**Hand-over note: table-mounted four-axis SCARA arm**

The customer hires out small assembly stations by the month, and wants 400 arms a year. Each goes to a new user every few weeks, and learners drive it into its end stops. A knock should cost a cheap spare, fitted on site without pulling out the cabling.

What they need:

- 800 mm reach and 10 kg payload, gripper included.
- Swing of ±115° at the shoulder and ±120° at the elbow; tool rotation ±300°; vertical working stroke 150 mm.
- At least 250°/s at the shoulder, 400°/s at the elbow, 1 m/s vertically and 1,500°/s at the tool.
- Repeatability ±0.1 mm. It also presses pins home with up to 300 N.
- The load must not sink when power is cut, but a fitter must be able to lower it by hand.
- Units may stand a year in store and must still know their position.
- IP40, indoors. At most 85 kg.

What it must fit:

- Their tables have four M12 threads on 288 x 248 mm and two 8 mm dowels. The base, with its sockets but without plugs, gets 420 x 320 mm.
- Grippers follow ISO 9409-1-50-4-M6.
- Their cabinet holds the drives: 200 V, 1,750 W of motors in all, and 24 V. Its cables end in two 24-pole heavy-duty plugs with female contacts.
- The gripper needs two 6 mm air lines and four signal wires, available on the arm.

They would pay about €9,500 without the cabinet, so our works cost must stay near €5,500.

We have our own machining, sheet-metal work, painting and assembly. Outside we can call on foundries of every kind, forges, plastics and rubber moulders, extruders, gear cutters, platers, and the usual dealers in drives and bearings.

**Design reasoning**

## What the stretched arm asks for

The worst case is the arm at 800 mm with 10 kg. I allow 1.5 kg for the quill, 20 kg for the outer arm with its drives (centre about 620 mm out) and 10 kg for the inner link. These masses are estimates until weighed, and the inertia of the motors' rotors comes on top.

- Inertia about the shoulder: 11.5 x 0.8² + 20 x 0.62² + about 1 = 16 kg m².
- Tipping moment: (11.5 x 0.8 + 20 x 0.62 + 10 x 0.23) x 9.81 = about 235 N m.
- Inertia about the elbow: about 2.3 kg m².
- Weight on the lift: 11.5 x 9.81 = 113 N.

## Dividing 800 mm, and keeping motors off the quill

| Choice | Taken | Alternative and why it loses |
|---|---|---|
| Links | 470 + 330 mm | 400 + 400 reaches closer in, 274 against 304 mm at 140°, but payload inertia at the elbow rises by (400/330)² = 1.47 |
| Lift and roll | One 25 mm shaft with screw and spline tracks, two rotary nuts | A slide carrying the roll motor lifts at least 1.3 kg more, plus its carriage |
| Roll reduction | Two belts, 19:60 and 19:72 | One 12:1 belt from 19 teeth needs 228 teeth, a 363 mm pulley in a 172 mm arm; a third strain wave unit strains the cost aim |
| Cables | Conduit over the arm, turning at both ends | Hollow reducers cost more, and a cable change means opening both joints |

## Four axes on 1,750 W

Motors of 750, 400, 400 and 200 W use the cabinet's rating exactly. Shoulder and elbow get strain wave units for their lack of backlash. Their crossed roller bearings carry the tipping moment, to be confirmed against the supplier's rating.

| Axis | Reduction | Top speed | Motor speed | Rated / peak | Against the need |
|---|---|---|---|---|---|
| Shoulder | 80:1 | 300°/s | 4,000 rpm | 134 / 395 N m | 395/16 = 25 rad/s²: top speed in 0.2 s at best |
| Elbow | 50:1 | 473.5°/s | 3,950 rpm | 44 / 127 N m | 127/2.3 = 55 rad/s²: 0.15 s at best |
| Lift | 4:3 belt, 25 mm lead | 1,134 mm/s | 3,630 rpm | 383 / 1,150 N | Holds 113 N, presses 300 N |
| Roll | 11.97:1 | 1,875°/s | 3,740 rpm | 7.3 / 19 N m | 19 N m pulls the last belt with 19/0.0573 = 332 N; I estimate it bears 440 N |

The lift's peak force is only for speeding up; pressing is limited to the rated force.

Screw and spline share one shaft, so the screw nut must turn with the roll or the quill climbs. The controller does this. For the same reason one brake isn't enough: with only the screw nut held, the load could turn the quill and screw itself down. Lift and roll motors both have brakes, and a button on the arm releases them through the cabinet. With the mains off that way is dead, so a 24 V battery box must come with the arm. It plugs onto the power inlet in place of the cabinet's cable and feeds both brakes, 0.6 A together, through the same button, while the fitter bears the load by hand.

## Stops that learners can hit

The shoulder works to ±130°. Just beyond, the link's flank meets a nylon band round an iron boss on the base. Crushing it to half its thickness where the link strikes, about 1,900 mm³ at an assumed 85 MPa, takes 160 J. That is the stretched arm at 85% of top speed, leaving out the rotors and the drive's push. Over the 3.4° that this takes, the base bears 160/0.059 = 2.7 kN m on average. At 134° the link lands on a milled iron corner. The band is open behind, so once the conduit's flange is unscrewed and raised, a new one passes the harness.

At 150° the outer arm meets a polyurethane bumper on a 16 mm hardened pin.

The quill travels 258 mm between buffers, and the controller uses 170 mm of it. Downward, a rubber disc lands on an 18 mm polyurethane ring; together they should take the 33 J of a full-speed overrun. Upward, the same disc on the tool flange meets the same ring in the nose cone. An 8 mm bush there would leave 10 mm more stroke, but takes only about 10 J, a little over half speed.

## Castings where shape pays, stock elsewhere

| Pieces | Material | Process | What it asks of the shape |
|---|---|---|---|
| Base | Cast iron | Cored sand casting, milled | 1° draft, 3 mm stock; it stands still, so its weight costs no speed |
| Inner link, arm frame | Aluminium A356 | Sand casting, heat treated | Open on one side; side walls mostly 10 mm |
| Arm cover | ABS | Injection moulding | 3 mm wall, 1.5° draft; screw pads and finger guard moulded inside |
| Panels, shelf, bracket, motor plates | Mild steel S235 | Laser cut, some bent | At least as thick as the thread tapped in them |
| Link lid | Aluminium 5052-H32 | Laser cut | Flat, 2 mm |
| Drive flanges, countershaft, washers, collar, tool flange | Steel C45 | Turned, some milled | Round |
| Pulleys on the two rotary nuts, nut cap, cone, swivel parts | Aluminium 6061-T6 | Turned | Pulleys from toothed bar |
| Nut bridge, countershaft housing | Aluminium 6061-T6 | Milled | Seats in one set-up |
| Shoulder buffer | PA6 | Milled | Flat band |
| Other buffers, cable bushes | TPU; one in rubber NBR | Turned; laser cut | No tooling |

At 400 a year, a die for a 617 mm link would be hard to recover within the cost aim; sand patterns aren't. Lift and roll motors each stand on a plate of the same pattern. Two eccentrics tension each belt from above.

Motors, reducers, screw spline, belts, the other four pulleys, bearings, conduit and connectors are bought.

## Cables that turn with two joints

Both inlets sit on the rear panel and have male pins, so a drawn live cable shows only sockets. Motor wires, encoder cables, four signal wires and two air hoses run through the conduit to the top of the outer arm. Each conduit fitting turns on a 55 x 68 x 7 mm bearing. A polyurethane bush grips the bundle there, and braided coils of 275 mm in the base and 410 mm in the arm take up the turning.

A 4.8 Ah battery keeps the encoders' turn count: 4.8 Ah / 0.2 mA = 24,000 h, or 2.7 years.

## Building it, and opening it again

1. Stack reducer, adapter, motor and base on the upturned link, so every screw goes in downward; turn it over.
2. Screw the elbow reducer to the arm frame, then to the link.
3. Fit spline nut, cone, countershaft and belt motors; lower the quill with its nut and bridge through the lift belt.
4. Tension the belts; fit tool flange, harness bracket and elbow motor.
5. Plug in the bench-made harness, lower the cover over it, and close the base.
6. Set zero with a 6 mm key in slots across shoulder and elbow.

The elbow motor lifts out with its flange and wave generator while the arm stays on its table. The rear panel draws out 80 mm for a battery. The shoulder motor's screws are reached from below, so the base must come off the table for it.

## Check against the brief

- Reach 800 mm: met. Payload 10 kg: met by the drives; the reducers' bearings are still to be confirmed.
- Ranges: met, with ±130°, ±140°, ±360° and 170 mm. With the shoulder past 90°, the controller limits same-way elbow folding to 125°, to protect the rear plugs.
- Speeds: met by calculation, with 300°/s, 473.5°/s, 1,134 mm/s and 1,875°/s.
- Pressing 300 N: met by the drive, 383 N rated.
- Repeatability ±0.1 mm: to be tested.
- Load held without power: met, with two brakes. Lowering by hand: met with the arm's button and the cabinet's 24 V; with the mains off, only once the battery box is among the parts.
- A year in store: met by calculation, 2.7 years.
- IP40: missed at the quill. The gap round it is 0.5 mm, but 1.5 mm over its grooves, where a 1 mm wire can enter. Felt wipers in the nut cap and nose cone must close gap and grooves; their drag and their hold against the wire need a test. The rest is to be tested.
- Mass: met, 73 kg against 85.
- Base space: met, 379 x 284 mm over the sockets.
- Table: met for the four M12 screws, on 288 x 248 mm. The brief doesn't place the two 8 mm dowels, so the customer must give their positions before the base is drilled.
- Gripper: missed. Holes and recess follow ISO 9409-1-50-4-M6, but the tool flange is 60 mm across and the standard's is 63 mm; it must be enlarged.
- Cabinet: met for 200 V, 1,750 W and two 24-pole inlets with male pins. Plug size (6B here), pin order and the drives' encoder protocol are still to be asked of the customer.
- Air and signals: met, with two unions for 6 mm hose and a four-pole socket on the arm.
- Knocks cost only a spare: missed for a shoulder runaway at full speed. Its 220 J exceeds the band's 160 J, dents the link and calls for a reducer inspection. A full-speed elbow runaway also reaches its pin and needs that inspection. Slower shoulder knocks are to be tested: the band is struck only 0.11 m from the axis, so 2.7 kN m puts about 20 kN on the reducer's bearing. A thicker, softer band and a larger elbow bumper must take full-speed runaways, rotors and drive included, at a force the reducers bear; they are still to be sized, and will use up swing beyond ±115° and ±120°. Neither these stops nor the felt wipers are in the model that follows; both hold up its release. Of the battery box the model gives only the wiring, so it must still be added to the parts list.
- Cost: not costed; quotes and our own hours must be added up against the €5,500 before release. Belts for lift and roll, sand castings, the shared motor plate and stock drives serve it.

Other weak spots: the tool flange's clamp, which passes the blow of an upward overrun to the quill, must be checked for slip. The lower stop doesn't protect the table, since the tool face can pass 79 mm below the mounting plane; a spacer between the stop collar and its disc, sized to table and gripper, must shorten that travel and isn't drawn yet. The conduit's ends draw together from 642 to 383 mm as the shoulder swings from 0 to 130°, so its arch rises; the headroom needs measuring.

design.py (build123d, millimetres) builds the pieces and their assembly, and ends with product, the parts list, where each made piece names the folder of its shop programs. Its other words: bodies: what moves as one, the first standing still; joins: how the copies of a body hold; joints: a tree, each at 0 in the pose drawn; stops: copies that meet at the end of a range; couples: gears, screws, belts and cables; order: each copy with the way it comes from, and how far; show: about six seconds of the product at work; stands: false if it is held, hung or bolted down; mounted: what a wall, door or bench holds; in_place: wound, tied or threaded where it sits; carries: the load of its use; yearly: how many are made in a year; spec: the ratings, loads, sizes and flows of such a product; drives: what moves each axis; tools: tool points with their payload; unit: two parts of one bought reducer or screw; harnesses: wires and cables with their ends, holds and runs, cut to length. Part 1 of 4:

FILE: design.py
"""Four-axis SCARA assembly arm: 800 mm reach, 10 kg payload."""
import functools
import math
from collections import namedtuple

from build123d import *


# ---------------------------------------------------------------- axes
REACH, INNER_L = 800, 470
OUTER_L = REACH - INNER_L
LINK_Z, ARM_Z, TOOL_Z = 207, 285, 177  # undersides of inner link, outer arm and tool flange above the table
SHOULDER, ELBOW, ROLL = 33, -53, -70
SHOULDER_MAX, ELBOW_MAX, ROLL_MAX = 130, 140, 360
ZERO_W, ZERO_DEPTH, ZERO_L = 6, 3, 36  # at zero, a 6 mm key slides into a pair of slots across the shoulder and across the elbow

# ---------------------------------------------------------------- shop standards
PITCH = {3: 0.5, 4: 0.7, 5: 0.8, 6: 1, 8: 1.25}  # ISO metric coarse
TAP_DRILL = {3: 2.5, 4: 3.3, 5: 4.2, 6: 5, 8: 6.8}
CLEAR = {3: 3.4, 4: 4.5, 5: 5.5, 6: 6.6, 8: 9, 12: 13.5}
THREAD = {3: 9, 4: 9, 5: 14, 6: 14, 8: 19}  # depth of blind threads
REDUCER_THREAD = 15.5  # of the reducers' M5 screws in the aluminium castings
COUNTERBORE = {3: 6, 4: 8, 5: 9.5, 8: 14, 12: 20}
DRAFT, CORE_DRAFT, STOCK = 1, 1.5, 3  # sand castings
SHEET, PLATE_T = 3, 4  # steel sheet; what is tapped M4 is 4 thick
LEAD_IN, SLIP, SNUG, EASY = 0.5, 0.02, 0.04, 0.2  # chamfer of seats and cut edges; play of a close pilot, of one in a large milled seat, and of a free one
PRESS = {5: 0.02, 16: 0.03}  # a pressed m6 pin's hole is reamed so much under size
DOWEL_FLOAT = 1  # a dowel that only clocks a piece stands in a slot this much longer than wide, which points at the locating pin or pilot
CORD, SEAL_DEPTH, SEAL_W = 1.5, 1.2, 2  # O-rings, squeezed by a fifth

# ---------------------------------------------------------------- base (z from the table)
FOOT_REAR, FOOT_FRONT, FOOT_W, FOOT_T, FOOT_CORNER = -236, 118, 284, 28, 15
BOLT_XS, BOLT_Y, BOLT_SINK = (-207, 81), 124, 13  # four M12 cap screws into the table
BODY_X, BODY_R, DECK_Z, DECK_ROUND, BODY_BLEND = 6, 107, 203, 14, 4
CONDUIT_X, PAD_R, PAD_Z = -172, 48, 217
PAD_CORNER_X, PAD_FLANK = -197, [(-183, 89), (-200, 73), (-184, 40)]  # the pad's flanks run from the rear corners, round the air unions, to its head
HARD_STOP, HARD_STOP_XS, HARD_STOP_CUT = 134, (180, 220), 12  # the link's angle and the stretch of its flank at which it lands on a corner of the pad
THROAT_D, THROAT_FLARE, NUT_ROOM = 50, 14, 8  # the harness's way through the pad, flared below
AIR_BASE = [(-173, -57), (-186, -70)]  # set back, out of the way of a link that overruns into its buffer
STOP_NOSE, STOP_T = 9, 13  # the pad's head is the shoulder's buffer: a band of nylon round an iron boss, which a crash crushes
STOP_BOSS_D, STOP_TAIL, STOP_GAP, STRETCH = 84, 5, 0.5, 0.5  # the tail keeps it from turning, the conduit flange from lifting
STOP_BORE, STOP_MOUTH = STOP_BOSS_D - 0.08, 24  # it is open behind, so that a new one goes on past the harness
FOOT_DOWELS, FOOT_DOWEL_D, FOOT_DOWEL_DEPTH = [(-170, -BOLT_Y), (44, BOLT_Y)], 8, 12  # 8 H7, for two dowels in the table
ROOM_R, ROOM_REAR, ROOM_Z = 96, -220, 190
DECK_BOSS_D, DECK_UNDER, DECK_BORE = 156, 185, 114
PANEL_X, PANEL_Z, PANEL_W, PANEL_H, PANEL_CORNER = -230, 106, 170, 152, 9
WINDOW_W, WINDOW_H = 140, 128
PANEL_SCREWS = [(y, z) for y in (-78, 78) for z in (-66, 0, 66)]
BOTTOM_X, BOTTOM_L, BOTTOM_W, BOTTOM_CORNER, BOTTOM_SINK = -59, 340, 220, 12, 6
BOTTOM_RECESS, PANEL_RECESS, REAR_WALL = (BOTTOM_L + 1, BOTTOM_W + 1, BOTTOM_CORNER), (PANEL_W + 4, PANEL_H + 4, PANEL_CORNER + 2), 17
BOTTOM_SCREWS = [(BOTTOM_X + x, y) for x in (-120, 0, 120) for y in (-103, 103)]

# ---------------------------------------------------------------- servo motors
Motor = namedtuple("Motor", "square corner flange pilot pcd screw shaft shaft_l key stack brake mouth")
J1_MOTOR = Motor(80, 104, 8, 70, 90, 6, 19, 35, 6, 85, 0, (1, 0, 0))  # 750 W, standard 80 mm flange
J2_MOTOR = Motor(60, 80, 7, 50, 70, 5, 14, 30, 5, 68, 0, (0, -1, 0))  # 400 W, standard 60 mm flange
J3_MOTOR = J2_MOTOR._replace(brake=27)  # 400 W with brake
J4_MOTOR = J3_MOTOR._replace(stack=50)  # 200 W with brake
ENCODER_L, PILOT_L, KEY_L, SOCKET_L = 25, 3, 20, 12
KEYWAY = {4: (2.5, 1.8), 5: (3, 2.3), 6: (3.5, 2.8)}  # DIN 6885: depth in the shaft, in the hub
END_WASHER_D, END_WASHER_T = 26, 4

# ---------------------------------------------------------------- shoulder: size 32 hat-type strain wave unit
J1_RATIO, J1_D, J1_SPLINE_D, J1_TEETH_D, J1_H, J1_RING_Z = 80, 142, 110, 82, 42, 21
J1_OUT_PCD, J1_OUT_N, J1_FIX_PCD, J1_FIX_N = 132, 12, 100, 16
ADAPTER_Z, ADAPTER_T, SPIGOT, ADAPTER_PCD, ADAPTER_N = 199, 23, 2, 128, 12
J1_Z = ADAPTER_Z + ADAPTER_T - SPIGOT
MOTOR_FLANGE_D, MOTOR_FLANGE_T, J1_CAM_W = 112, 9, 14  # motor, flange and wave generator come out as one
PLUG_H, PLUG_SEAL, PLUG_GROOVE_Z = 7, 79, 12  # the flange's spigot plugs the grease room inside all screw holes

# ---------------------------------------------------------------- inner link (z from its underside)
BOSS_D, BOSS_H, KNUCKLE_D, KNUCKLE_H = 162, 77, 133, 75
BEAM_W, BEAM_TIP_W, BEAM_H, BEAM_ROUND = 158, 129, 68, 24
BUMPER_X, BUMPER_D, BUMPER_H = 271, 34, 22
POST_D, POST_L, POST_SINK, POST_BOSS_D, POST_BOSS_Z = 16, 60, 40, 36, 20  # the bumper sits on a hardened pin in a cast boss
LINK_WALL, LINK_RIB, RIB_XS = 10, 10, (110, 190, BUMPER_X, 399)
GREASE_D, GREASE_Z, WELL_D, WELL_FACE_D, HEADS_D, HEADS_Z = 96, 65, 114, 92, 98, 16
LID_T, LID_EDGE, LID_START = 2, 5, 100

# ---------------------------------------------------------------- elbow: size 25 cup-type strain wave unit
J2_RATIO, J2_D, J2_BODY_D, J2_TEETH_D, J2_FLANGE_T, J2_H, J2_OUT_D = 50, 107, 86, 64, 16, 46, 63
J2_FIX_PCD, J2_FIX_N, J2_OUT_PCD, J2_OUT_N, J2_CAM_W = 96, 10, 42, 8, 12
J2_SINK = 3  # its pilot in the arm frame
J2_PIN_D, J2_PIN_L, J2_PIN_PCD = 6, 20, 52  # a dowel clocks its output on the link
J2_PIN_OVER = 0.01  # the m6 dowel is so much larger than the output's hole
PRESSURE_RING_T, PRESSURE_RING_BORE = 5, 20  # steel under the heads of the output screws
J2_MOUNT_D, J2_MOUNT_T, J2_MOUNT_PCD, J2_PLUG_H, J2_PLUG_SEAL = 86, 8, 76, 8, 61  # motor, flange and wave generator lift out as one
J2_SEAT = ARM_Z + J2_SINK - J2_H - LINK_Z

# ---------------------------------------------------------------- outer arm (x from the elbow, z from its underside)
NOSE_X, ARM_W, SEAM_Z, CHINE_Z, CHINE_IN = 333, 172, 86, 27, 4
TOP_Z, TOP_ROUND, COVER_DRAFT = 217, 7, 1.5
SLOPE_X, SLOPE, CROWN_R, NOSE_ROUND, QUILL_HOLE = 205, 18, 190, 18, 56
COVER_SCREW_XS, COVER_SCREW_Z = (86, 332), 95
COVER_T, LIP_Z, FRAME_WALL, FLOOR_T, SEAT_Z, LEDGE_Z, LOW_LEDGE_Z = 3, 104, 10, 8, 18, 85, 40
LIP_PLAY, LIP_EDGE = 0.6, 1  # a side, at the top of the lip, where the cover's draft leaves least
SCREW_PAD_W, SCREW_PAD_H, SCREW_PAD_PLAY, RIB_DRAFT = 14, 52, 0.3, 0.6  # the cover's screws draw these pads onto the lip
GATE_X, GATE_W, GATE_POCKET_W, GATE_POCKET_DEPTH = NOSE_X / 2, 8, 6, 0.8  # the stub of the cover's gate hangs in a pocket of the frame's left shoulder
LIP_W = round(ARM_W - 2 * (COVER_T + LIP_PLAY + (LIP_Z - SEAM_Z) * math.tan(math.radians(COVER_DRAFT))), 1)
LEDGE_Y, ELBOW_BOSS_D, ELBOW_BOSS_Z, MOTOR_FACE_D, QUILL_BOSS_D = 73, 120, 26, J2_MOUNT_D + 1, 108
EARTH_X, EARTH_Z = -50, ELBOW_BOSS_Z - STOCK
CONE_D, CONE_TIP_D, CONE_H = 96, 53, 43
CONE_PCD, CONE_SEAT = 86, 39
CONE_SPIGOT, CONE_BORE, CONE_FLOOR, CONE_WALL = 6, 76, 12, 3.5
PLATE_W, PLATE_FRONT, PLATE_CORNERS = 120, 107, (40, 8)  # the cover's opening round this plate passes over the knee fitting
PLATE_SCREWS = [(x, side * y) for x, y in ((0, 53), (101, 48)) for side in (-1, 1)] + [(-53, 0)]
AIR_ARM, BUTTON_AT, USER_AT = [(84, -21), (84, 21)], (58, -44), (76, -48)  # a plug in the user socket stands outside the knee's sweep
UNION_D, BUTTON_D, USER_D = 12, 16, 8  # threads M12 x 1, M16 x 1, M8 x 0.5

# ---------------------------------------------------------------- quill: 25 x 25 ball screw spline
QUILL_D, QUILL_L, LEAD, GROOVE_R, GROOVE_DEPTH = 25, 535, 25, 2, 1
QUILL_BORE, QUILL_FLAT = 18, 1
COLLAR_D, COLLAR_H, BUFFER_D, BUFFER_H = 51, 11, 46, 6
CLAMP_X, CLAMP_SEAT, CLAMP_THREAD, SLIT = 17.5, 5, 15, 1.5
SPOT_FACE_W, SPOT_FACE_Y = 9, 12  # a flat in the collar's rim, on which the clamp screw's counterbore starts
SNAP_WIRE, SNAP_GAP, SNAP_SINK, SNAP_PLAY = 2, 4, 3, 0.1  # DIN 7993 A25 ring in a groove at the quill's end; the collar's recess shuts it in
TOOL_D, TOOL_T, HUB_D, HUB_TOP, SET_SCREW_Z = 60, 14, 48, 42, 28  # the hub backs the whole of its buffer disc
HUB_SLIT, HUB_CUT_X, HUB_CUT_Z, HUB_CLAMP_X, HUB_CLAMP_ZS = 2.5, -5, 16, -19.5, (24, 35.5)  # the hub is a slit clamp
TOOL_PCD, TOOL_PILOT, TOOL_PILOT_DEPTH, TOOL_PIN, TOOL_THREAD = 50, 31.5, 6, 6, 8  # holes and recess after ISO 9409-1-50-4-M6
Nut = namedtuple("Nut", "body flange flange_t ring_l length neck rotor pcd screw pulley_pcd")
SCREW_NUT = Nut(72, 92, 8, 35, 65, 16, 58, 81, 5, 38)
SPLINE_NUT = Nut(62, 78, 6, 37, 71, 17, 53, 70, 4, 45)
PULLEY_SCREW, PULLEY_THREAD = 6, 12  # both stock rotary nuts for a 25 mm shaft come tapped M6 for their pulleys
SPLINE_FACE = SEAT_Z + SPLINE_NUT.flange_t + SPLINE_NUT.neck
BRIDGE_LEG, BRIDGE_T, BRIDGE_W, BRIDGE_D, BRIDGE_GAP, BRIDGE_Y = 16, 14, 44, 100, 120, 68
SCREW_FACE = LEDGE_Z + BRIDGE_LEG - SCREW_NUT.flange_t - SCREW_NUT.neck
BRIDGE_TOP = LEDGE_Z + BRIDGE_LEG + BRIDGE_T
CAP_H, CAP_FOOT, CAP_D, CAP_SHOULDER, CAP_NECK_D, CAP_PCD = 38, 5, 78, 34, QUILL_HOLE - 1, 89  # shuts in the ball nut
LANDING_D, LANDING_BORE, LANDING_H, LANDING_Z = 48, 30, 18, 35  # at both ends of the travel a rubber disc lands on a spring of polyurethane, 90 Shore A
LANDING_SINK = CAP_H - LANDING_Z  # its seat in the nut cap and in the nose cone
GUARD_Z, GUARD_H, GUARD_WALL = BRIDGE_TOP + CAP_SHOULDER + 2, 40, 1.2  # the cover's sleeve round the cap's neck
BRIDGE_SCREWS = [(x, y) for x in (-14, 14) for y in (-BRIDGE_Y, BRIDGE_Y)]
BRIDGE_DOWELS, DOWEL_D, DOWEL_L = [(0, -BRIDGE_Y), (0, BRIDGE_Y)], 5, 16

# ---------------------------------------------------------------- belts: profile AT5
Belt = namedtuple("Belt", "small large teeth width")
LIFT_BELT, ROLL_BELT, MOTOR_BELT = Belt(30, 40, 105, 16), Belt(19, 72, 91, 25), Belt(19, 60, 96, 10)  # moulded endless, in stock lengths
BELT_PITCH, BELT_BACK, BELT_LAND = 5, 0.9, 0.61
TOOTH_ROOT, TOOTH_TIP, TOOTH_DEPTH = 3.6, 2.5, 1.2  # all pulleys have the zero-play gap, which the belt's tooth fills to the floor
BELT_TOOTH = [(TOOTH_TIP / 2, TOOTH_DEPTH), (TOOTH_ROOT / 2, 0)]  # half a tooth: along the belt, below the land
PULLEY_W, ROLL_PULLEY_W, PULLEY_WEB, PULLEY_DISH, PULLEY_BORE, PULLEY_SPIGOT = LIFT_BELT.width + 2, ROLL_BELT.width + 2, 6, 96, 26, 30
MOUNT_T, MOUNT_L, MOUNT_XS, MOUNT_Y, MOUNT_SLOT = 5, 64, (-20, 2), 62, 8  # motor plates; the upper leaves the lower's screws free
MOUNT_EAR, MOUNT_W = 14, 92  # their ears end short of the middle, at the eccentrics
ECCENTRIC_D, ECCENTRIC_H, ECCENTRIC_FLATS, THROW, ECCENTRIC_Y = 18, 18, 15, 3, 64  # two tension each belt, turned and locked from above
ECCENTRIC_CAM_H = 12  # the hexagon stands above what the cam pushes
COUNTER_Z, COUNTER_D, COUNTER_HEAD_D, COUNTER_HEAD_T, COUNTER_KEY_Z, COUNTER_KEY_L = 11, 12, 18, 3, 24, 40
BEARING_D, BEARING_W, BEARING_ZS, SPACER_D = 28, 8, (60, 83), 16  # two 6001
HOUSING_T, HOUSING_W, HOUSING_DROP, HOUSING_XS, HOUSING_SLOT, HOUSING_LIP = 10, 38, 27, (-10, 10), 4, 24
CLIP_T, CLIP_GROOVE, CLIP_SLOT = 1.2, 29.4, 1.3  # DIN 472, 28 x 1.2

# ---------------------------------------------------------------- conduit and electrics
CONDUIT_D, FITTING_D, FITTING_H, SOCKET_DEPTH = 54.5, 71, 75, 35  # corrugated conduit AD54.5
KNEE_H, KNEE_D, KNEE_MOUTH_D, KNEE_L, KNEE_ANGLE = 18, 61, 68, 73, 45
CUFF_L, CUFF_STEP, CUFF_TAPER = 26, 0.7, 7  # each fitting's mouth is a cuff with a shoulder behind it
GRIP_BORE, GRIP_L, GRIP_BRIM, GRIP_SLIT = 16, 20, 3, 1.5  # a slit bush of soft polyurethane in each fitting squeezes the bundle; the conduit's end holds its brim down
ARCH = [(20, 436), (66, 534), (178, 634), (325, 674), (478, 640)]  # the conduit's middle line, from the base fitting
RING_D, RING_H = 91, 8.5
RING_PCD, RING_SINK = 77, 3.2
STUB_D, STUB_PITCH, STUB_L, FITTING_BORE = 50, 1.5, 16, 42  # the fittings' thread, M50 x 1.5
SWIVEL_D, SWIVEL_OD, SWIVEL_W, SWIVEL_HOLE = 55, 68, 7, 64  # bearing 6711
SWIVEL_LAND, SWIVEL_NUT_H, SWIVEL_NUT_FLATS, SWIVEL_FLAT_H = 59, 7, 55, 3.5  # bush and nut touch its inner ring only
BRACKET_L, BRACKET_TOE, BRACKET_RIM, DRIVER_HOLE = 48, 47, 6, 9
TIE_BRIDGE, TIE_SLOT, TIE_PITCH = 18, (10, 4), 22
RAIL_Z, RAIL_L, RAIL_H = 147, 66, 32  # a rail on the bracket's left leg carries the branches forward
COIL_TIES = Pos(0, 164) * Rot(0, 0, -30)  # this pair aims the elbow's coil upward, off the bracket's foot
ARM_TIES = {"heel": COIL_TIES * Pos(-TIE_PITCH / 2, 0), "leg": COIL_TIES * Pos(TIE_PITCH / 2, 0), "rail": Pos(RAIL_L - 12, RAIL_Z), "low": Pos(-TIE_PITCH / 2, 116)}
BRACKET_SCREWS = [(x, y) for x in (-12, 12) for y in (-58, 58)]
SHELF_Z, SHELF_W, SHELF_BACK_Z, SHELF_SCREWS = 46, 124, 74, [(-40, 64), (40, 64)]
TONGUE_X, TONGUE_W, TIE_Z = -119, 44, 112
HOOK_X, HOOK_Z = -86, PANEL_Z + WINDOW_H / 2 - 2  # with the panel drawn out, the tongue's end bears under the window's top
BOARD_X, BOARD_L, BOARD_W, BOARD_T, STANDOFF_H = -156, 54, 112, 1.6, 8
BOARD_HOLES = [(x, y) for x in (-22, 22) for y in (-51, 51)]
BATTERY_X, BATTERY_EARS, SHELF_EARTHS = -205, [(0, -38), (0, 38)], [(-210, -54), (-194, -54)]
INLET_Y, INLET_Z, INLET_CUT, INLET_HOLES = 36, 18, (35, 52), (32, 70)  # size 6B bulkhead housings
DECK_EARTH, PLATE_EARTH, EARTH_WASHER_T, LOCK_WASHER_T = (-ADAPTER_PCD / 2, 0), (60, 40), 0.8, 0.9

UP, DOWN = (Align.CENTER, Align.CENTER, Align.MIN), (Align.CENTER, Align.CENTER, Align.MAX)
FLIP = Rot(180, 0, 0)
AXIS = [(0, 0)]


# ================================================================ patterns and features
def lean(height, angle=DRAFT):
    return height * math.tan(math.radians(angle))


def circle_of(pcd, count, start=0, x=0):
    turns = [math.radians(start + 360 * k / count) for k in range(count)]
    return [(x + pcd / 2 * math.cos(t), pcd / 2 * math.sin(t)) for t in turns]


def shifted(points, dx):
    return [(x + dx, y) for x, y in points]


def mirrored(points):
    return [(x, -y) for x, y in points]


def above(z, points=AXIS):
    return [Pos(x, y, z) for x, y in points]


def below(z, points=AXIS):
    return [Pos(x, y, z) * FLIP for x, y in points]


def bore(places, d, depth, lead_in=0):
    with Locations(*places):
        Cylinder(d / 2, depth, align=DOWN, mode=Mode.SUBTRACT)
        if lead_in:
            Cone(d / 2, d / 2 + lead_in, lead_in, align=DOWN, mode=Mode.SUBTRACT)


def drill_depth(m, thread):
    return thread + 3 * PITCH[m]


def tapped(places, m, thread=None):
    thread = thread or THREAD[m]
    bore(places, m, thread)
    bore(places, TAP_DRILL[m], drill_depth(m, thread))


def reamed(places, d, depth):
    bore(places, d, depth)
    bore(places, round(d - 0.2, 1), depth + 1)


def dowel_slot(at, d, angle):
    with BuildSketch() as plan:
        with Locations(at):
            SlotCenterToCenter(DOWEL_FLOAT, d + SLIP, rotation=angle)
    return plan.sketch


def slotted(outline, z, depth):
    """A slot with a lead-in at z; a negative depth goes downward."""
    extrude(Pos(0, 0, z) * outline, amount=depth, mode=Mode.SUBTRACT)
    mouth = Face(outline.wire().offset_2d(LEAD_IN))
    extrude(Pos(0, 0, z) * mouth, amount=LEAD_IN, dir=(0, 0, math.copysign(1, depth)), taper=45, mode=Mode.SUBTRACT)


def flats_at(part, z):
    return part.faces().filter_by(Plane.XY).filter_by_position(Axis.Z, z - SLIP, z + SLIP).sort_by(SortBy.AREA)


def zero_line(d, x=0):
    """Middle line of a zero slot, from this diameter out to the left."""
    return [(x, d / 2 + ZERO_L), (x, d / 2)]


def zero_slot(line, z):
    with BuildSketch(Plane.XY.offset(z)) as slot:
        with Locations((Vector(line[0]) + Vector(line[1])) / 2):
            SlotCenterToCenter(ZERO_L, ZERO_W, rotation=90)
    extrude(slot.sketch, amount=ZERO_DEPTH, both=True, mode=Mode.SUBTRACT)


def half_section(*points):
    with BuildSketch(Plane.XZ) as section:
        Polygon(*points, align=None)
    return section.sketch


def rim(d, z0, z1, edge=LEAD_IN):
    """Outline of a diameter with both edges chamfered; a negative edge suits a bore."""
    return [(d / 2 - edge, z0), (d / 2, z0 + abs(edge)), (d / 2, z1 - abs(edge)), (d / 2 - edge, z1)]


def turned(outside, inside):
    revolve(half_section(*outside, *inside[::-1]), Axis.Z)


def hexagon(flats, z0, z1, mode=Mode.ADD):
    with BuildSketch(Plane.XY.offset(z0)) as section:
        RegularPolygon(flats / 2, 6, major_radius=False)
    extrude(section.sketch, amount=z1 - z0, mode=mode)


def folded(plane, t, *corners):
    """Section of sheet bent along these middle-line corners, with an inner radius of one thickness."""
    with BuildSketch(plane) as section:
        with BuildLine():
            FilletPolyline(*corners, radius=1.5 * t)
        trace(line_width=t)
    return section.sketch


def pitch_r(teeth):
    return teeth * BELT_PITCH / (2 * math.pi)


def tip_r(teeth):
    return pitch_r(teeth) - BELT_LAND


def centres(belt):
    b = (belt.teeth - (belt.small + belt.large) / 2) * BELT_PITCH / 4
    return b + math.sqrt(b * b - (pitch_r(belt.large) - pitch_r(belt.small)) ** 2 / 2)


def tooth_phase(belt):
    """Pitches from the centre line to the first tooth on the small pulley."""
    return belt.teeth % 2 / 2


def beam_half(x):
    return (BEAM_W + (BEAM_TIP_W - BEAM_W) * x / INNER_L) / 2


def motor_holes(motor, x=0):
    return circle_of(motor.pcd, 4, 45, x)


def mount_holes(x, xs=MOUNT_XS):
    return [(x + u, y) for u in xs for y in (-MOUNT_Y, MOUNT_Y)]


def eccentric_holes(edge):
    return [(edge + ECCENTRIC_D / 2, y) for y in (-ECCENTRIC_Y, ECCENTRIC_Y)]


J3_X = round(OUTER_L - centres(LIFT_BELT), 1)
COUNTER_X = round(OUTER_L - centres(ROLL_BELT), 1)
J4_X = round(COUNTER_X - centres(MOTOR_BELT), 1)
QUILL_AT, ELBOW_AT, CONDUIT_AT, POST_AT = [(OUTER_L, 0)], [(INNER_L, 0)], [(CONDUIT_X, 0)], [(BUMPER_X, 0)]
TABLE_BOLTS = [(x, y) for x in BOLT_XS for y in (-BOLT_Y, BOLT_Y)]
ADAPTER_HOLES = circle_of(ADAPTER_PCD, ADAPTER_N, 180 / ADAPTER_N)
J1_FIX_HOLES = circle_of(J1_FIX_PCD, J1_FIX_N, 180 / J1_FIX_N)
MOTOR_FLANGE_HOLES = circle_of(J1_FIX_PCD, 4, 360 / J1_FIX_N)
J1_OUT_HOLES = circle_of(J1_OUT_PCD, J1_OUT_N, 180 / J1_OUT_N)
J2_FIX_HOLES = circle_of(J2_FIX_PCD, J2_FIX_N, 180 / J2_FIX_N)
J2_OUT_HOLES, J2_PIN_AT = circle_of(J2_OUT_PCD, J2_OUT_N), circle_of(J2_PIN_PCD, 1, 180 / J2_OUT_N)
ELBOW_SLOT, BRIDGE_SLOT = dowel_slot(*shifted(J2_PIN_AT, INNER_L), J2_PIN_D, 180 / J2_OUT_N), dowel_slot(BRIDGE_DOWELS[1], DOWEL_D, 90)
ELBOW_SLOT_DEPTH, BRIDGE_SLOT_DEPTH = J2_PIN_L / 2 + 1, DOWEL_L / 2 + 1
J2_MOUNT_HOLES = circle_of(J2_MOUNT_PCD, 4, -20)  # beside the motor's flats, clear of its sockets
SHOULDER_ZERO, KNUCKLE_ZERO, ARM_ZERO = zero_line(J1_D), zero_line(WELL_D, INNER_L), zero_line(WELL_D + ZERO_W)
LIFT_ECCENTRICS, MOTOR_ECCENTRICS, ROLL_ECCENTRICS = map(eccentric_holes, (J3_X + MOUNT_EAR, J4_X + MOUNT_EAR, COUNTER_X + HOUSING_W / 2))
FRAME_EARTHS = [(EARTH_X, 6.5), (EARTH_X, -6.5)]
FIXTURE_HOLES = circle_of(80, 4, 45, INNER_L)  # hold the link on the mill
ACCESSORY_HOLES = [(x, y) for x in (90, 250) for y in (-30, 30)]  # M6: hold the frame on the mill, later a camera or valves
RING_HOLES = circle_of(RING_PCD, 4)
CONE_HOLES, CAP_HOLES = circle_of(CONE_PCD, 3, 60), circle_of(CAP_PCD, 3, 30)
LID_SCREWS = [(x, side * round(beam_half(x) - 13)) for x in RIB_XS for side in (-1, 1)] + [(INNER_L + 54, 0)]
# Ledges on both walls of the outer arm: from x, to x, inner y, top
LEDGES = [(-22, 22, 50, LEDGE_Z),  # harness bracket
          (J4_X - 30, J3_X - 20, 55, LOW_LEDGE_Z),  # roll motor
          (J3_X - 28, J3_X + 31, 54, LEDGE_Z),  # lift motor
          (COUNTER_X - 18, COUNTER_X + 36, 55, LEDGE_Z), (OUTER_L - 22, OUTER_L + 22, 62.5, LEDGE_Z)]  # countershaft, bridge
STOP_SEAT = Pos(CONDUIT_X, 0, PAD_Z - STOP_T)
PANEL = Location(Plane((PANEL_X, 0, PANEL_Z), x_dir=(0, -1, 0), z_dir=(-1, 0, 0)))


# ================================================================ base
@functools.cache
def base_skin():
    """Outside of the base casting, with stock under the foot and on the pad."""
    top_r, pad_root = BODY_R - lean(DECK_Z - FOOT_T), DECK_Z - DECK_ROUND - 2
    with BuildPart() as skin:
        with BuildSketch(Plane.YZ.offset(BODY_X)) as half:
            Polygon((0, FOOT_T - 4), (BODY_R + BODY_BLEND + 0.2, FOOT_T - 4), (BODY_R + BODY_BLEND, FOOT_T), (BODY_R, FOOT_T), (top_r, DECK_Z), (0, DECK_Z), align=None)
            fillet(half.vertices().sort_by_distance((top_r, DECK_Z))[0], DECK_ROUND)
            fillet(half.vertices().sort_by_distance((BODY_R, FOOT_T))[0], BODY_BLEND)
        revolve(half.sketch, Axis((BODY_X, 0, 0), (0, 0, -1)), 180)
        for side in (half.sketch, half.sketch.mirror(Plane.XZ)):
            extrude(side, amount=BODY_X - FOOT_REAR, dir=(-1, 0, 0))
        with BuildSketch(Plane.XY.offset(pad_root)) as pad:
            y = BODY_R - lean(pad_root - FOOT_T)
            flank = [(FOOT_REAR, y), (PAD_CORNER_X, y), *PAD_FLANK]
            Polygon(*mirrored(flank), *flank[::-1], align=None)
            fillet([v for v in pad.vertices() if (round(v.X), round(abs(v.Y))) == PAD_FLANK[1]], 8)
        extrude(amount=PAD_Z + STOCK - pad_root, taper=DRAFT)
        with Locations((CONDUIT_X, 0, pad_root)):
            Cone(PAD_R + lean(PAD_Z + STOCK - pad_root), PAD_R, PAD_Z + STOCK - pad_root, align=UP)
        with BuildSketch(Plane.XY.offset(-STOCK)) as plan:
            with Locations(((FOOT_FRONT + FOOT_REAR) / 2, 0)):
                RectangleRounded(FOOT_FRONT - FOOT_REAR, FOOT_W, FOOT_CORNER)
        extrude(amount=PAD_Z + 3 * STOCK, taper=DRAFT, mode=Mode.INTERSECT)
        with BuildPart() as foot:
            extrude(plan.sketch, amount=FOOT_T + STOCK, taper=DRAFT)
            fillet(foot.edges().group_by(Axis.Z)[-1], 2.5)
    return skin.part


@functools.cache
def base_room():
    """The cored room of the base, with the rear panel's window and seat and both openings in the deck."""
    with BuildPart() as room:
        with BuildSketch(Plane.XY.offset(-STOCK)) as plan:
            with Locations((BODY_X, 0)):
                Circle(ROOM_R)
                Rectangle(BODY_X - ROOM_REAR, 2 * ROOM_R, align=(Align.MAX, Align.CENTER))
            fillet(plan.vertices().group_by(Axis.X)[0], 15)
        extrude(amount=ROOM_Z + STOCK, taper=CORE_DRAFT)
        fillet(room.edges().group_by(Axis.Z)[-1], 5)
        with Locations((0, 0, DECK_UNDER - STOCK)):
            Cone(DECK_BOSS_D / 2 - 6, DECK_BOSS_D / 2, ROOM_Z - DECK_UNDER + STOCK, align=UP, mode=Mode.SUBTRACT)
        for x, d in ((0, DECK_BORE), (CONDUIT_X, THROAT_D)):
            with Locations((x, 0, PAD_Z + STOCK)):
                Cylinder(d / 2 - STOCK, 50, align=DOWN)
        with Locations((CONDUIT_X, 0, ROOM_Z)):
            Cone(THROAT_D / 2 - STOCK + THROAT_FLARE, THROAT_D / 2 - STOCK, THROAT_FLARE, align=UP)
        with BuildSketch(Plane(PANEL)):
            RectangleRounded(WINDOW_W, WINDOW_H, 8)
        extrude(amount=-20)
        with BuildSketch(Plane(PANEL)):
            RectangleRounded(*PANEL_RECESS)
        extrude(amount=20)
    return room.part


def stop_outline(hole, gap=0.0):
    with BuildSketch() as plan:
        with Locations(((STOP_NOSE - STOP_TAIL) / 2, 0)):
            SlotCenterToCenter(STOP_NOSE + STOP_TAIL, 2 * (PAD_R + gap))
        Circle(hole / 2, mode=Mode.SUBTRACT)
    return plan.sketch


def hard_stop_lines():
    """Middle lines of the cuts that face both corners of the pad parallel to the link's flank."""
    ends = [Vector(x, beam_half(x) - HARD_STOP_CUT / 2).rotate(Axis.Z, HARD_STOP) for x in HARD_STOP_XS]
    line = [(end.X, end.Y) for end in ends]
    return line, mirrored(line)


def make_base():
    with BuildPart() as base:
        add(base_skin())
        add(base_room(), mode=Mode.SUBTRACT)
        split(bisect_by=Plane.XY)
        split(bisect_by=Plane.XY.offset(PAD_Z), keep=Keep.BOTTOM)
        # foot
        with BuildSketch():
            with Locations((BOTTOM_X, 0)):
                RectangleRounded(*BOTTOM_RECESS)
        extrude(amount=BOTTOM_SINK, mode=Mode.SUBTRACT)
        tapped(below(BOTTOM_SINK, BOTTOM_SCREWS), 4)
        bore(below(0, TABLE_BOLTS), CLEAR[12], FOOT_T)
        bore(above(FOOT_T, TABLE_BOLTS), COUNTERBORE[12], BOLT_SINK, LEAD_IN)
        reamed(below(0, FOOT_DOWELS), FOOT_DOWEL_D, FOOT_DOWEL_DEPTH)
        # seat of the shoulder drive, faced from behind for the screw heads
        bore(above(DECK_Z), J1_D, DECK_Z - ADAPTER_Z, LEAD_IN)
        bore(above(DECK_Z), DECK_BORE, DECK_Z - DECK_UNDER)
        bore(above(DECK_UNDER), DECK_BOSS_D, 2 * STOCK)
        bore(above(ADAPTER_Z, ADAPTER_HOLES), CLEAR[6], ADAPTER_Z - DECK_UNDER)
        bore(above(ADAPTER_Z, [DECK_EARTH]), 4, ADAPTER_Z - DECK_UNDER)
        zero_slot(SHOULDER_ZERO, DECK_Z)
        # conduit pad, with the buffer's seat and the hard stops, and air ports
        extrude(STOP_SEAT * stop_outline(STOP_BOSS_D, STOP_GAP), amount=STOP_T, mode=Mode.SUBTRACT)
        with BuildSketch(Plane.XY.offset(PAD_Z - STOP_T)):
            for start, end in hard_stop_lines():
                SlotCenterPoint((Vector(start) + Vector(end)) / 2, end, HARD_STOP_CUT)
        extrude(amount=STOP_T, mode=Mode.SUBTRACT)
        bore(above(PAD_Z, CONDUIT_AT), SWIVEL_HOLE, NUT_ROOM)
        bore(above(PAD_Z, CONDUIT_AT), THROAT_D, PAD_Z - ROOM_Z)
        tapped(above(PAD_Z, shifted(RING_HOLES, CONDUIT_X)), 3)
        bore(above(DECK_Z, AIR_BASE), UNION_D, DECK_Z - ROOM_Z + 1)
        # rear panel
        bore([PANEL * p for p in above(0, PANEL_SCREWS)], 4, REAR_WALL)
        # the milled edges of foot, pad and boss are broken
        chamfer([edge for z in (0, PAD_Z) for face in flats_at(base, z) for edge in face.outer_wire().edges()], LEAD_IN)
    return base.part


def make_shoulder_buffer():
    with BuildPart() as buffer:
        extrude(stop_outline(STOP_BORE), amount=STOP_T)
        Box(2 * PAD_R, STOP_MOUTH, STOP_T, align=(Align.MAX, Align.CENTER, Align.MIN), mode=Mode.SUBTRACT)
    return buffer.part


def make_bottom_plate():
    with BuildPart() as plate:
        with BuildSketch():
            RectangleRounded(BOTTOM_L, BOTTOM_W, BOTTOM_CORNER)
        extrude(amount=SHEET)
        bore(below(0, shifted(BOTTOM_SCREWS, -BOTTOM_X)), CLEAR[4], SHEET)
    return plate.part


INLET_SCREWS = [(x + i * INLET_HOLES[0] / 2, INLET_Z + j * INLET_HOLES[1] / 2) for x in (INLET_Y, -INLET_Y) for i in (-1, 1) for j in (-1, 1)]
PANEL_SHELF = [(y, z - PANEL_Z) for y, z in SHELF_SCREWS]


def make_rear_panel():
    with BuildPart() as panel:
        with BuildSketch():
            RectangleRounded(PANEL_W, PANEL_H, PANEL_CORNER)
            with Locations((-INLET_Y, INLET_Z), (INLET_Y, INLET_Z)):
                RectangleRounded(*INLET_CUT, 2, mode=Mode.SUBTRACT)
        extrude(amount=PLATE_T)
        bore(below(0, PANEL_SCREWS + PANEL_SHELF), CLEAR[4], PLATE_T)
        bore(below(0, [(0, INLET_Z)]), USER_D + 0.3, PLATE_T)
        bore(below(0, INLET_SCREWS), 4, PLATE_T)
    return panel.part


SHELF_M3 = shifted(BOARD_HOLES, BOARD_X) + shifted(BATTERY_EARS, BATTERY_X)
SHELF_FRONT = TONGUE_X - PLATE_T - 1


def tie_slots(plane, places, t):
    """The harness is tied between these slots."""
    with BuildSketch(plane) as slots:
        with Locations(*places):
            with GridLocations(0, TIE_BRIDGE, 1, 2):
                SlotOverall(*TIE_SLOT)
    extrude(slots.sketch, amount=t, mode=Mode.SUBTRACT)


def make_cable_shelf():
    back, floor, tongue, hook = PANEL_X + PLATE_T / 2, SHELF_Z + PLATE_T / 2, TONGUE_X + PLATE_T / 2, HOOK_Z - PLATE_T / 2
    with BuildPart() as shelf:
        extrude(folded(Plane.XZ, PLATE_T, (back, SHELF_BACK_Z), (back, floor), (SHELF_FRONT, floor)), amount=SHELF_W / 2, both=True)
        extrude(folded(Plane.XZ.offset(-TIE_PITCH / 2), PLATE_T, (SHELF_FRONT, floor), (tongue, floor), (tongue, hook), (HOOK_X, hook)), amount=TONGUE_W / 2, both=True)
        tie_slots(Plane.YZ.offset(TONGUE_X), [(0, TIE_Z), (TIE_PITCH, TIE_Z)], PLATE_T)
        bore(below(SHELF_Z, SHELF_M3), 3, PLATE_T)
        bore(below(SHELF_Z, SHELF_EARTHS), 4, PLATE_T)
        bore([PANEL * p for p in above(0, PANEL_SHELF)], 4, PLATE_T)
    return shelf.part


def make_encoder_board():
    with BuildPart() as board:
        Box(BOARD_L, BOARD_W, BOARD_T, align=UP)
        bore(below(0, BOARD_HOLES), 3.2, BOARD_T)
    return board.part


# ================================================================ shoulder
ADAPTER_SEAT, ADAPTER_SINK = ADAPTER_T - SPIGOT, MOTOR_FLANGE_T + 6
ADAPTER = (rim(J1_D - EASY, 0, ADAPTER_T),
           [*rim(MOTOR_FLANGE_D, 0, ADAPTER_T, -LEAD_IN)[:2], (MOTOR_FLANGE_D / 2, MOTOR_FLANGE_T), (J1_TEETH_D / 2 + 0.8, MOTOR_FLANGE_T),
            (J1_TEETH_D / 2, MOTOR_FLANGE_T + 1.5), (J1_TEETH_D / 2, ADAPTER_SEAT), (J1_SPLINE_D / 2, ADAPTER_SEAT), *rim(J1_SPLINE_D, 0, ADAPTER_T, -LEAD_IN)[2:]])
PLUG_D, PLUG_TOP, PLUG_GROOVE_D = J1_TEETH_D - EASY, MOTOR_FLANGE_T + PLUG_H, J1_TEETH_D - 2 * SEAL_DEPTH
MOTOR_FLANGE = ([*rim(MOTOR_FLANGE_D - SLIP, 0, MOTOR_FLANGE_T), (PLUG_D / 2, MOTOR_FLANGE_T), *rim(PLUG_D, 0, PLUG_TOP)[2:]],
                [(J1_MOTOR.pilot / 2 + SEAL_W, 0), (J1_MOTOR.pilot / 2 + SEAL_W, SEAL_DEPTH), (J1_MOTOR.pilot / 2, SEAL_DEPTH), (J1_MOTOR.pilot / 2, PLUG_TOP)])


def make_shoulder_adapter():
    with BuildPart() as adapter:
        turned(*ADAPTER)
        bore(below(0, J1_FIX_HOLES), CLEAR[5], ADAPTER_T)
        bore(below(0, J1_FIX_HOLES), COUNTERBORE[5], ADAPTER_SINK)
        bore(below(0, MOTOR_FLANGE_HOLES), 5, ADAPTER_T)
        tapped(below(0, ADAPTER_HOLES), 6)
    return adapter.part


def plug_groove(d):
    with BuildSketch(Plane.XY.offset(PLUG_GROOVE_Z)) as groove:
        Circle(d / 2 + SEAL_DEPTH)
        Circle(d / 2, mode=Mode.SUBTRACT)
    extrude(groove.sketch, amount=SEAL_W, mode=Mode.SUBTRACT)


def make_motor_flange():
    with BuildPart() as flange:
        turned(*MOTOR_FLANGE)
        plug_groove(PLUG_GROOVE_D)
        bore(below(0, MOTOR_FLANGE_HOLES), CLEAR[5], MOTOR_FLANGE_T)
        bore(below(0, motor_holes(J1_MOTOR)), J1_MOTOR.screw, MOTOR_FLANGE_T)
    return flange.part


END_WASHER = (rim(END_WASHER_D, 0, END_WASHER_T), [(CLEAR[5] / 2, 0), (CLEAR[5] / 2, END_WASHER_T)])


def make_end_washer():
    with BuildPart() as washer:
        turned(*END_WASHER)
    return washer.part


# ================================================================ inner link
J1_SEAT, J1_PILOT, J1_ROOM_D, HEADS_FACE_D = J1_Z + J1_H - LINK_Z, 8, J1_D + 2, 60


def cast_well(place, d, depth):
    with BuildPart(mode=Mode.PRIVATE) as well:
        Cone(d / 2, d / 2 - lean(depth, CORE_DRAFT), depth, align=UP)
        fillet(well.edges().sort_by(Axis.Z)[-1], 4)
    add(place * well.part, mode=Mode.SUBTRACT)


@functools.cache
def link_skin():
    with BuildPart() as link:
        with BuildSketch(Plane.XY.offset(-STOCK)):
            Polygon((0, -BEAM_W / 2), (INNER_L, -BEAM_TIP_W / 2), (INNER_L, BEAM_TIP_W / 2), (0, BEAM_W / 2), align=None)
        extrude(amount=BEAM_H + STOCK, taper=DRAFT)
        fillet(link.edges().group_by(Axis.Z)[-1].sort_by(SortBy.LENGTH)[-2:], BEAM_ROUND)
        for x, d, h in ((0, BOSS_D, BOSS_H), (INNER_L, KNUCKLE_D, KNUCKLE_H)):
            with BuildPart() as boss:
                with Locations((x, 0, -STOCK)):
                    Cone(d / 2, d / 2 - lean(h + STOCK), h + STOCK, align=UP)
                fillet(boss.edges().sort_by(Axis.Z)[-1], 2.5)
        cast_well(Pos(INNER_L, 0, KNUCKLE_H) * FLIP, WELL_D, KNUCKLE_H - J2_SEAT - SPIGOT - STOCK)
    return link.part


@functools.cache
def link_casting():
    """Top wall, side walls and cross ribs between two bosses; open below."""
    with BuildPart() as link:
        add(link_skin())
        for x0, x1 in zip(RIB_XS, RIB_XS[1:]):
            x0, x1 = x0 + LINK_RIB / 2, x1 - LINK_RIB / 2
            with BuildPart(mode=Mode.SUBTRACT) as bay:
                with BuildSketch(Plane.XY.offset(-STOCK)) as plan:
                    Polygon(*[(x, side * (beam_half(x) - LINK_WALL)) for x, side in ((x0, -1), (x1, -1), (x1, 1), (x0, 1))], align=None)
                    fillet(plan.vertices(), 18)
                extrude(amount=BEAM_H - LINK_WALL + STOCK, taper=CORE_DRAFT)
                fillet(bay.edges().group_by(Axis.Z)[-1], BEAM_ROUND - LINK_WALL)
        with BuildPart() as boss:
            with Locations((BUMPER_X, 0, POST_BOSS_Z)):
                height = BEAM_H - LINK_WALL - POST_BOSS_Z
                Cone(POST_BOSS_D / 2, POST_BOSS_D / 2 + lean(height, 5), height, align=UP)
            fillet(boss.edges().sort_by(Axis.Z)[0], 4)
        cast_well(Pos(0, 0, -STOCK), J1_ROOM_D - 2 * STOCK, J1_SEAT)
        cast_well(Location(), GREASE_D + 4, GREASE_Z)
        cast_well(Pos(INNER_L, 0, -STOCK), HEADS_D, HEADS_Z)
    return link.part


def lid_outline(gap=0.0):
    with BuildSketch() as plan:
        y0, y1 = beam_half(LID_START) - LID_EDGE + gap, BEAM_TIP_W / 2 - LID_EDGE + gap
        with BuildLine():
            side = Line((LID_START - gap, -y0), (INNER_L, -y1))
            TangentArc(side @ 1, (INNER_L, y1), tangent=side % 1)
            Polyline((INNER_L, y1), (LID_START - gap, y0), side @ 0)
        make_face()
        fillet(plan.vertices().group_by(Axis.X)[0], 10)
    return plan.sketch


def make_inner_link():
    with BuildPart() as link:
        add(link_casting())
        split(bisect_by=Plane.XY)
        # shoulder
        bore(below(0), J1_ROOM_D, J1_SEAT - J1_PILOT)
        bore(below(J1_SEAT - J1_PILOT), J1_D, J1_PILOT, LEAD_IN)
        tapped(below(J1_SEAT, J1_OUT_HOLES), 5, REDUCER_THREAD)
        zero_slot(SHOULDER_ZERO, 0)
        # elbow
        bore(below(J2_SEAT + SPIGOT, ELBOW_AT), WELL_FACE_D, STOCK)
        bore(above(J2_SEAT + SPIGOT, ELBOW_AT), J2_OUT_D, SPIGOT, LEAD_IN)
        bore(below(0, ELBOW_AT), HEADS_FACE_D, HEADS_Z)
        bore(below(0, shifted(J2_OUT_HOLES, INNER_L)), CLEAR[8], J2_SEAT)
        slotted(ELBOW_SLOT, J2_SEAT, -ELBOW_SLOT_DEPTH)
        bore(below(0, FIXTURE_HOLES), CLEAR[5], KNUCKLE_H)
        zero_slot(KNUCKLE_ZERO, KNUCKLE_H)
        # the bumper's pin, with a hole to vent it and to drive it out
        reamed(above(BEAM_H, POST_AT), POST_D - PRESS[POST_D], POST_SINK)
        bore(below(0, POST_AT), CLEAR[5], BEAM_H)
        # lid
        extrude(lid_outline(0.5), amount=LID_T, mode=Mode.SUBTRACT)
        tapped(below(LID_T, LID_SCREWS), 4)
        # the edges of the milled underside are broken
        chamfer(flats_at(link, 0).edges(), LEAD_IN)
    return link.part


def lid_blank():
    with BuildPart() as blank:
        extrude(lid_outline(), amount=LID_T)
        bore(below(0, LID_SCREWS), CLEAR[4], LID_T)
    return blank.part


def make_link_lid():
    with BuildPart() as lid:
        add(lid_blank())
        chamfer(flats_at(lid, 0)[0].outer_wire().edges(), LEAD_IN)
    return lid.part


BUMPER = (rim(BUMPER_D, 0, BUMPER_H, 1.5), rim(POST_D - STRETCH, 0, BUMPER_H, -LEAD_IN))


def make_elbow_bumper():
    with BuildPart() as bumper:
        turned(*BUMPER)
    return bumper.part


# ================================================================ elbow
PRESSURE_RING = (rim(HEADS_FACE_D - EASY, 0, PRESSURE_RING_T), [(PRESSURE_RING_BORE / 2, 0), (PRESSURE_RING_BORE / 2, PRESSURE_RING_T)])
J2_PLUG_D, J2_PLUG_TOP, J2_GROOVE_D = J2_TEETH_D - SLIP, J2_MOUNT_T + J2_PLUG_H, J2_TEETH_D - 2 * SEAL_DEPTH
ELBOW_FLANGE = ([*rim(J2_MOUNT_D, 0, J2_MOUNT_T), (J2_PLUG_D / 2, J2_MOUNT_T), *rim(J2_PLUG_D, 0, J2_PLUG_TOP)[2:]],
                [(J2_MOTOR.pilot / 2 + SEAL_W, 0), (J2_MOTOR.pilot / 2 + SEAL_W, SEAL_DEPTH), (J2_MOTOR.pilot / 2, SEAL_DEPTH), (J2_MOTOR.pilot / 2, J2_PLUG_TOP)])


def make_pressure_ring():
    with BuildPart() as ring:
        turned(*PRESSURE_RING)
        bore(below(0, J2_OUT_HOLES), CLEAR[8], PRESSURE_RING_T)
    return ring.part


def make_elbow_motor_flange():
    """In the motor's coordinates; its spigot plugs a bore that the wave generator passes."""
    with BuildPart() as flange:
        turned(*ELBOW_FLANGE)
        plug_groove(J2_GROOVE_D)
        bore(below(0, mirrored(J2_MOUNT_HOLES)), CLEAR[4], J2_MOUNT_T)
        bore(below(0, motor_holes(J2_MOTOR)), J2_MOTOR.screw, J2_MOUNT_T)
    return flange.part


# ================================================================ outer arm
RIM_Z = LIP_Z + STOCK
RIM_W = ARM_W + 2 * lean(RIM_Z - SEAM_Z)


def arm_outline(z, width):
    with BuildSketch(Plane.XY.offset(z)) as plan:
        with Locations((NOSE_X / 2, 0)):
            SlotCenterToCenter(NOSE_X, width)
    return plan.sketch

@functools.cache
def frame_skin():
    with BuildPart() as skin:
        extrude(arm_outline(RIM_Z, RIM_W), amount=CHINE_Z - RIM_Z, taper=DRAFT)
        extrude(skin.faces().sort_by(Axis.Z)[0], amount=CHINE_Z, taper=math.degrees(math.atan(CHINE_IN / CHINE_Z)))
        fillet(skin.edges().filter_by_position(Axis.Z, CHINE_Z - 1, CHINE_Z + 1), 100)
        fillet(skin.edges().group_by(Axis.Z)[0], 3)
    return skin.part


@functools.cache
def frame_casting():
    """An open tub with ledges on both walls and a boss at each axis."""
    with BuildPart() as frame:
        add(frame_skin())
        with BuildPart(mode=Mode.SUBTRACT) as room:
            extrude(arm_outline(RIM_Z, RIM_W - 2 * FRAME_WALL), amount=FLOOR_T - RIM_Z, taper=CORE_DRAFT)
            fillet(room.edges().group_by(Axis.Z)[0], 6)
        for x0, x1, y, z in LEDGES:
            for side in (-1, 1):
                grown, out = lean(z + STOCK - FLOOR_T, CORE_DRAFT), ARM_W / 2 - 7
                with BuildSketch(Plane.XY.offset(FLOOR_T)):
                    with Locations(((x0 + x1) / 2, side * (y - grown + out) / 2)):
                        RectangleRounded(x1 - x0 + 2 * grown, out - y + grown, 4)
                extrude(amount=z + STOCK - FLOOR_T, taper=CORE_DRAFT)
        with BuildSketch(Plane.XY.offset(FLOOR_T)):
            Circle(ELBOW_BOSS_D / 2)
        extrude(amount=ELBOW_BOSS_Z - FLOOR_T, taper=5)
        cast_well(Pos(0, 0, ELBOW_BOSS_Z) * FLIP, MOTOR_FACE_D - 2 * STOCK, ELBOW_BOSS_Z - SEAT_Z - STOCK)
        with BuildSketch(Plane.XY.offset(FLOOR_T)):
            with Locations((OUTER_L, 0)):
                SlotOverall(2 * LEDGE_Y - 6, QUILL_BOSS_D, rotation=90)
        extrude(amount=SEAT_Z + STOCK - FLOOR_T, taper=5)
    return frame.part


def cover_screw_places(y):
    return [Pos(x, side * y, COVER_SCREW_Z) * Rot(-side * 90, 0, 0) for side in (-1, 1) for x in COVER_SCREW_XS]


# Milled lands on the ledges: from x, to x, height
LANDS = [(-32, 32, LEDGE_Z), (J3_X - 40, COUNTER_X + 46, LEDGE_Z), (OUTER_L - 32, OUTER_L + 30, LEDGE_Z), (J4_X - 44, J4_X + 36, LOW_LEDGE_Z)]
GATE_POCKET = [(GATE_X + side * GATE_W / 2, (LIP_W + GATE_POCKET_W) / 2 + LIP_PLAY) for side in (-1, 1)]
LAND_CORNER, EARTH_LAND = 8.5, (18, 40)
LEDGE_HOLES = BRACKET_SCREWS + mount_holes(J3_X) + mount_holes(COUNTER_X, HOUSING_XS) + shifted(BRIDGE_SCREWS, OUTER_L) + LIFT_ECCENTRICS + ROLL_ECCENTRICS
LOW_LEDGE_HOLES = mount_holes(J4_X) + MOTOR_ECCENTRICS


def land_outline(x0, x1, z, width=2 * LEDGE_Y + 1):
    with BuildSketch(Plane.XY.offset(z)) as plan:
        with Locations(((x0 + x1) / 2, 0)):
            RectangleRounded(x1 - x0, width, LAND_CORNER)
    return plan.sketch


def earth_land():
    return land_outline(EARTH_X - EARTH_LAND[0] / 2, EARTH_X + EARTH_LAND[0] / 2, EARTH_Z, EARTH_LAND[1])


def make_arm_frame():
    with BuildPart() as frame:
        add(frame_casting())
        split(bisect_by=Plane.XY.offset(LIP_Z), keep=Keep.BOTTOM)
        extrude(arm_outline(SEAM_Z, ARM_W + 10) - arm_outline(SEAM_Z, LIP_W), amount=LIP_Z, mode=Mode.SUBTRACT)  # rebate for the cover
        chamfer(frame.faces().sort_by(Axis.Z)[-1].outer_wire().edges(), LIP_EDGE)
        with BuildSketch(Plane.XY.offset(SEAM_Z)):
            with Locations((GATE_X, GATE_POCKET[0][1])):
                SlotCenterToCenter(GATE_W, GATE_POCKET_W)
        extrude(amount=-GATE_POCKET_DEPTH, mode=Mode.SUBTRACT)
        bore(cover_screw_places(LIP_W / 2), 4, FRAME_WALL)
        for land in LANDS:
            extrude(land_outline(*land), amount=LIP_Z, mode=Mode.SUBTRACT)
        tapped(above(LEDGE_Z, LEDGE_HOLES) + above(LOW_LEDGE_Z, LOW_LEDGE_HOLES), 5)
        reamed(above(LEDGE_Z, shifted(BRIDGE_DOWELS, OUTER_L)), DOWEL_D - PRESS[DOWEL_D], DOWEL_L / 2)
        # elbow
        bore(below(SEAT_Z), MOTOR_FACE_D, ELBOW_BOSS_Z - SEAT_Z)
        bore(above(SEAT_Z), J2_TEETH_D, SEAT_Z, 2 * LEAD_IN)
        tapped(above(SEAT_Z, J2_MOUNT_HOLES), 4)
        bore(below(0), J2_D, J2_SINK, LEAD_IN)
        tapped(below(J2_SINK, J2_FIX_HOLES), 5, REDUCER_THREAD)
        zero_slot(ARM_ZERO, 0)
        extrude(earth_land(), amount=STOCK, mode=Mode.SUBTRACT)
        tapped(above(EARTH_Z, FRAME_EARTHS), 4)
        bore(below(0, ACCESSORY_HOLES), 6, FLOOR_T)
        # quill
        bore(below(SEAT_Z, QUILL_AT), CONE_D, STOCK)
        bore(above(SEAT_Z, QUILL_AT), SPLINE_NUT.body, SEAT_Z, LEAD_IN)
        bore(below(0, QUILL_AT), CONE_D, CONE_SPIGOT, LEAD_IN)
        bore(above(SEAT_Z, circle_of(SPLINE_NUT.pcd, 6, 0, OUTER_L)), SPLINE_NUT.screw, SEAT_Z)
        bore(above(SEAT_Z, shifted(CONE_HOLES, OUTER_L)), 3, SEAT_Z)
    return frame.part


@functools.cache
def cover_body(inset=0, skirt=0):
    """Flat over the elbow, then falling to the nose with a crown across."""
    foot = arm_outline(SEAM_Z - skirt, ARM_W - 2 * inset + 2 * lean(skirt, COVER_DRAFT))
    with BuildPart() as body:
        extrude(foot, amount=TOP_Z - inset - SEAM_Z + skirt, taper=COVER_DRAFT)
        fillet(body.edges().group_by(Axis.Z)[-1], TOP_ROUND - inset)
        with BuildPart(mode=Mode.INTERSECT) as slope:
            extrude(foot, amount=300, taper=COVER_DRAFT)
            with BuildSketch(Plane(Pos(SLOPE_X, 0, TOP_Z) * Rot(0, 90 + SLOPE, 0))):
                with Locations((CROWN_R, 0)):
                    Circle(CROWN_R - inset)
                    Rectangle(CROWN_R, 300, align=(Align.MIN, Align.CENTER))
            extrude(amount=500, both=True, mode=Mode.INTERSECT)
            fillet([e for e in slope.edges() if e.bounding_box().min.Z > SEAM_Z + 1], NOSE_ROUND - inset)
    return body.part


def plate_outline(z, grown=0.0):
    with BuildSketch(Plane.XY.offset(z)) as plan:
        with Locations((PLATE_FRONT + grown, 0)):
            Rectangle(PLATE_FRONT + PLATE_W / 2 + 2 * grown, PLATE_W + 2 * grown, align=(Align.MAX, Align.CENTER))
        for end, radius in zip((0, -1), PLATE_CORNERS):
            fillet(plan.vertices().group_by(Axis.X)[end], radius + grown)
    return plan.sketch


@functools.cache
def cover_moulding():
    with BuildPart() as cover:
        add(cover_body())
        add(cover_body(COVER_T, 1), mode=Mode.SUBTRACT)
        extrude(plate_outline(TOP_Z - 2 * COVER_T, 0.5), amount=3 * COVER_T, mode=Mode.SUBTRACT)
        y = LIP_W / 2 + SCREW_PAD_PLAY
        with BuildSketch(*[Plane.YZ.offset(x) for x in COVER_SCREW_XS]):
            Polygon((y, SEAM_Z), (y + COVER_T, SEAM_Z), (y - lean(SCREW_PAD_H, RIB_DRAFT), SEAM_Z + SCREW_PAD_H), align=None)
            mirror(about=Plane.YZ)
        extrude(amount=SCREW_PAD_W / 2, both=True)
        r, slant = QUILL_HOLE / 2, lean(GUARD_H, RIB_DRAFT)
        with BuildPart():  # keeps fingers from the belts
            with Locations((OUTER_L, 0, GUARD_Z)):
                Cone(r + slant + GUARD_WALL, r + 2 * slant + GUARD_WALL, GUARD_H, align=UP)
            add(cover_body(COVER_T / 2, 1), mode=Mode.INTERSECT)
        with Locations((OUTER_L, 0, GUARD_Z)):
            Cone(r + slant, r, GUARD_H, align=UP, mode=Mode.SUBTRACT)
    return cover.part


def make_arm_cover():
    with BuildPart() as cover:
        add(cover_moulding())
        bore(cover_screw_places(ARM_W / 2), CLEAR[4], 2 * COVER_T)
    return cover.part


def bracket_top(z):
    with BuildSketch(Plane.XY.offset(z)) as plan:
        add(plate_outline(0, BRACKET_RIM))
        with BuildSketch(mode=Mode.SUBTRACT):
            Circle(RING_D / 2)
            with Locations((63, 0)):
                RectangleRounded(64, PLATE_W - 8, 10)
    return plan.sketch


def make_harness_bracket():
    y, foot, top = LEDGE_Y - SHEET / 2, LEDGE_Z + SHEET / 2, TOP_Z - PLATE_T - SHEET / 2
    with BuildPart() as bracket:
        extrude(folded(Plane.YZ, SHEET, (BRACKET_TOE, foot), (y, foot), (y, top), (PLATE_W / 2 + 3, top)), amount=BRACKET_L / 2, both=True)
        with Locations((0, PLATE_W / 2 + 1, top)):
            Box(BRACKET_L, 4, SHEET)
        mirror(about=Plane.XZ)
        extrude(bracket_top(top), amount=SHEET / 2, both=True)
        bore(above(TOP_Z - PLATE_T, BRACKET_SCREWS), DRIVER_HOLE, SHEET)  # the driver reaches the feet through these
        bore(above(TOP_Z - PLATE_T, PLATE_SCREWS), 3, SHEET)
        bore(below(LEDGE_Z, BRACKET_SCREWS), CLEAR[5], SHEET)
        with BuildSketch(Plane.XZ.offset(-LEDGE_Y)):
            with Locations((RAIL_L / 2, RAIL_Z)):
                RectangleRounded(RAIL_L, RAIL_H, 6)
        extrude(amount=SHEET)
        tie_slots(Plane.XZ.offset(-LEDGE_Y), ARM_TIES.values(), SHEET)
    return bracket.part
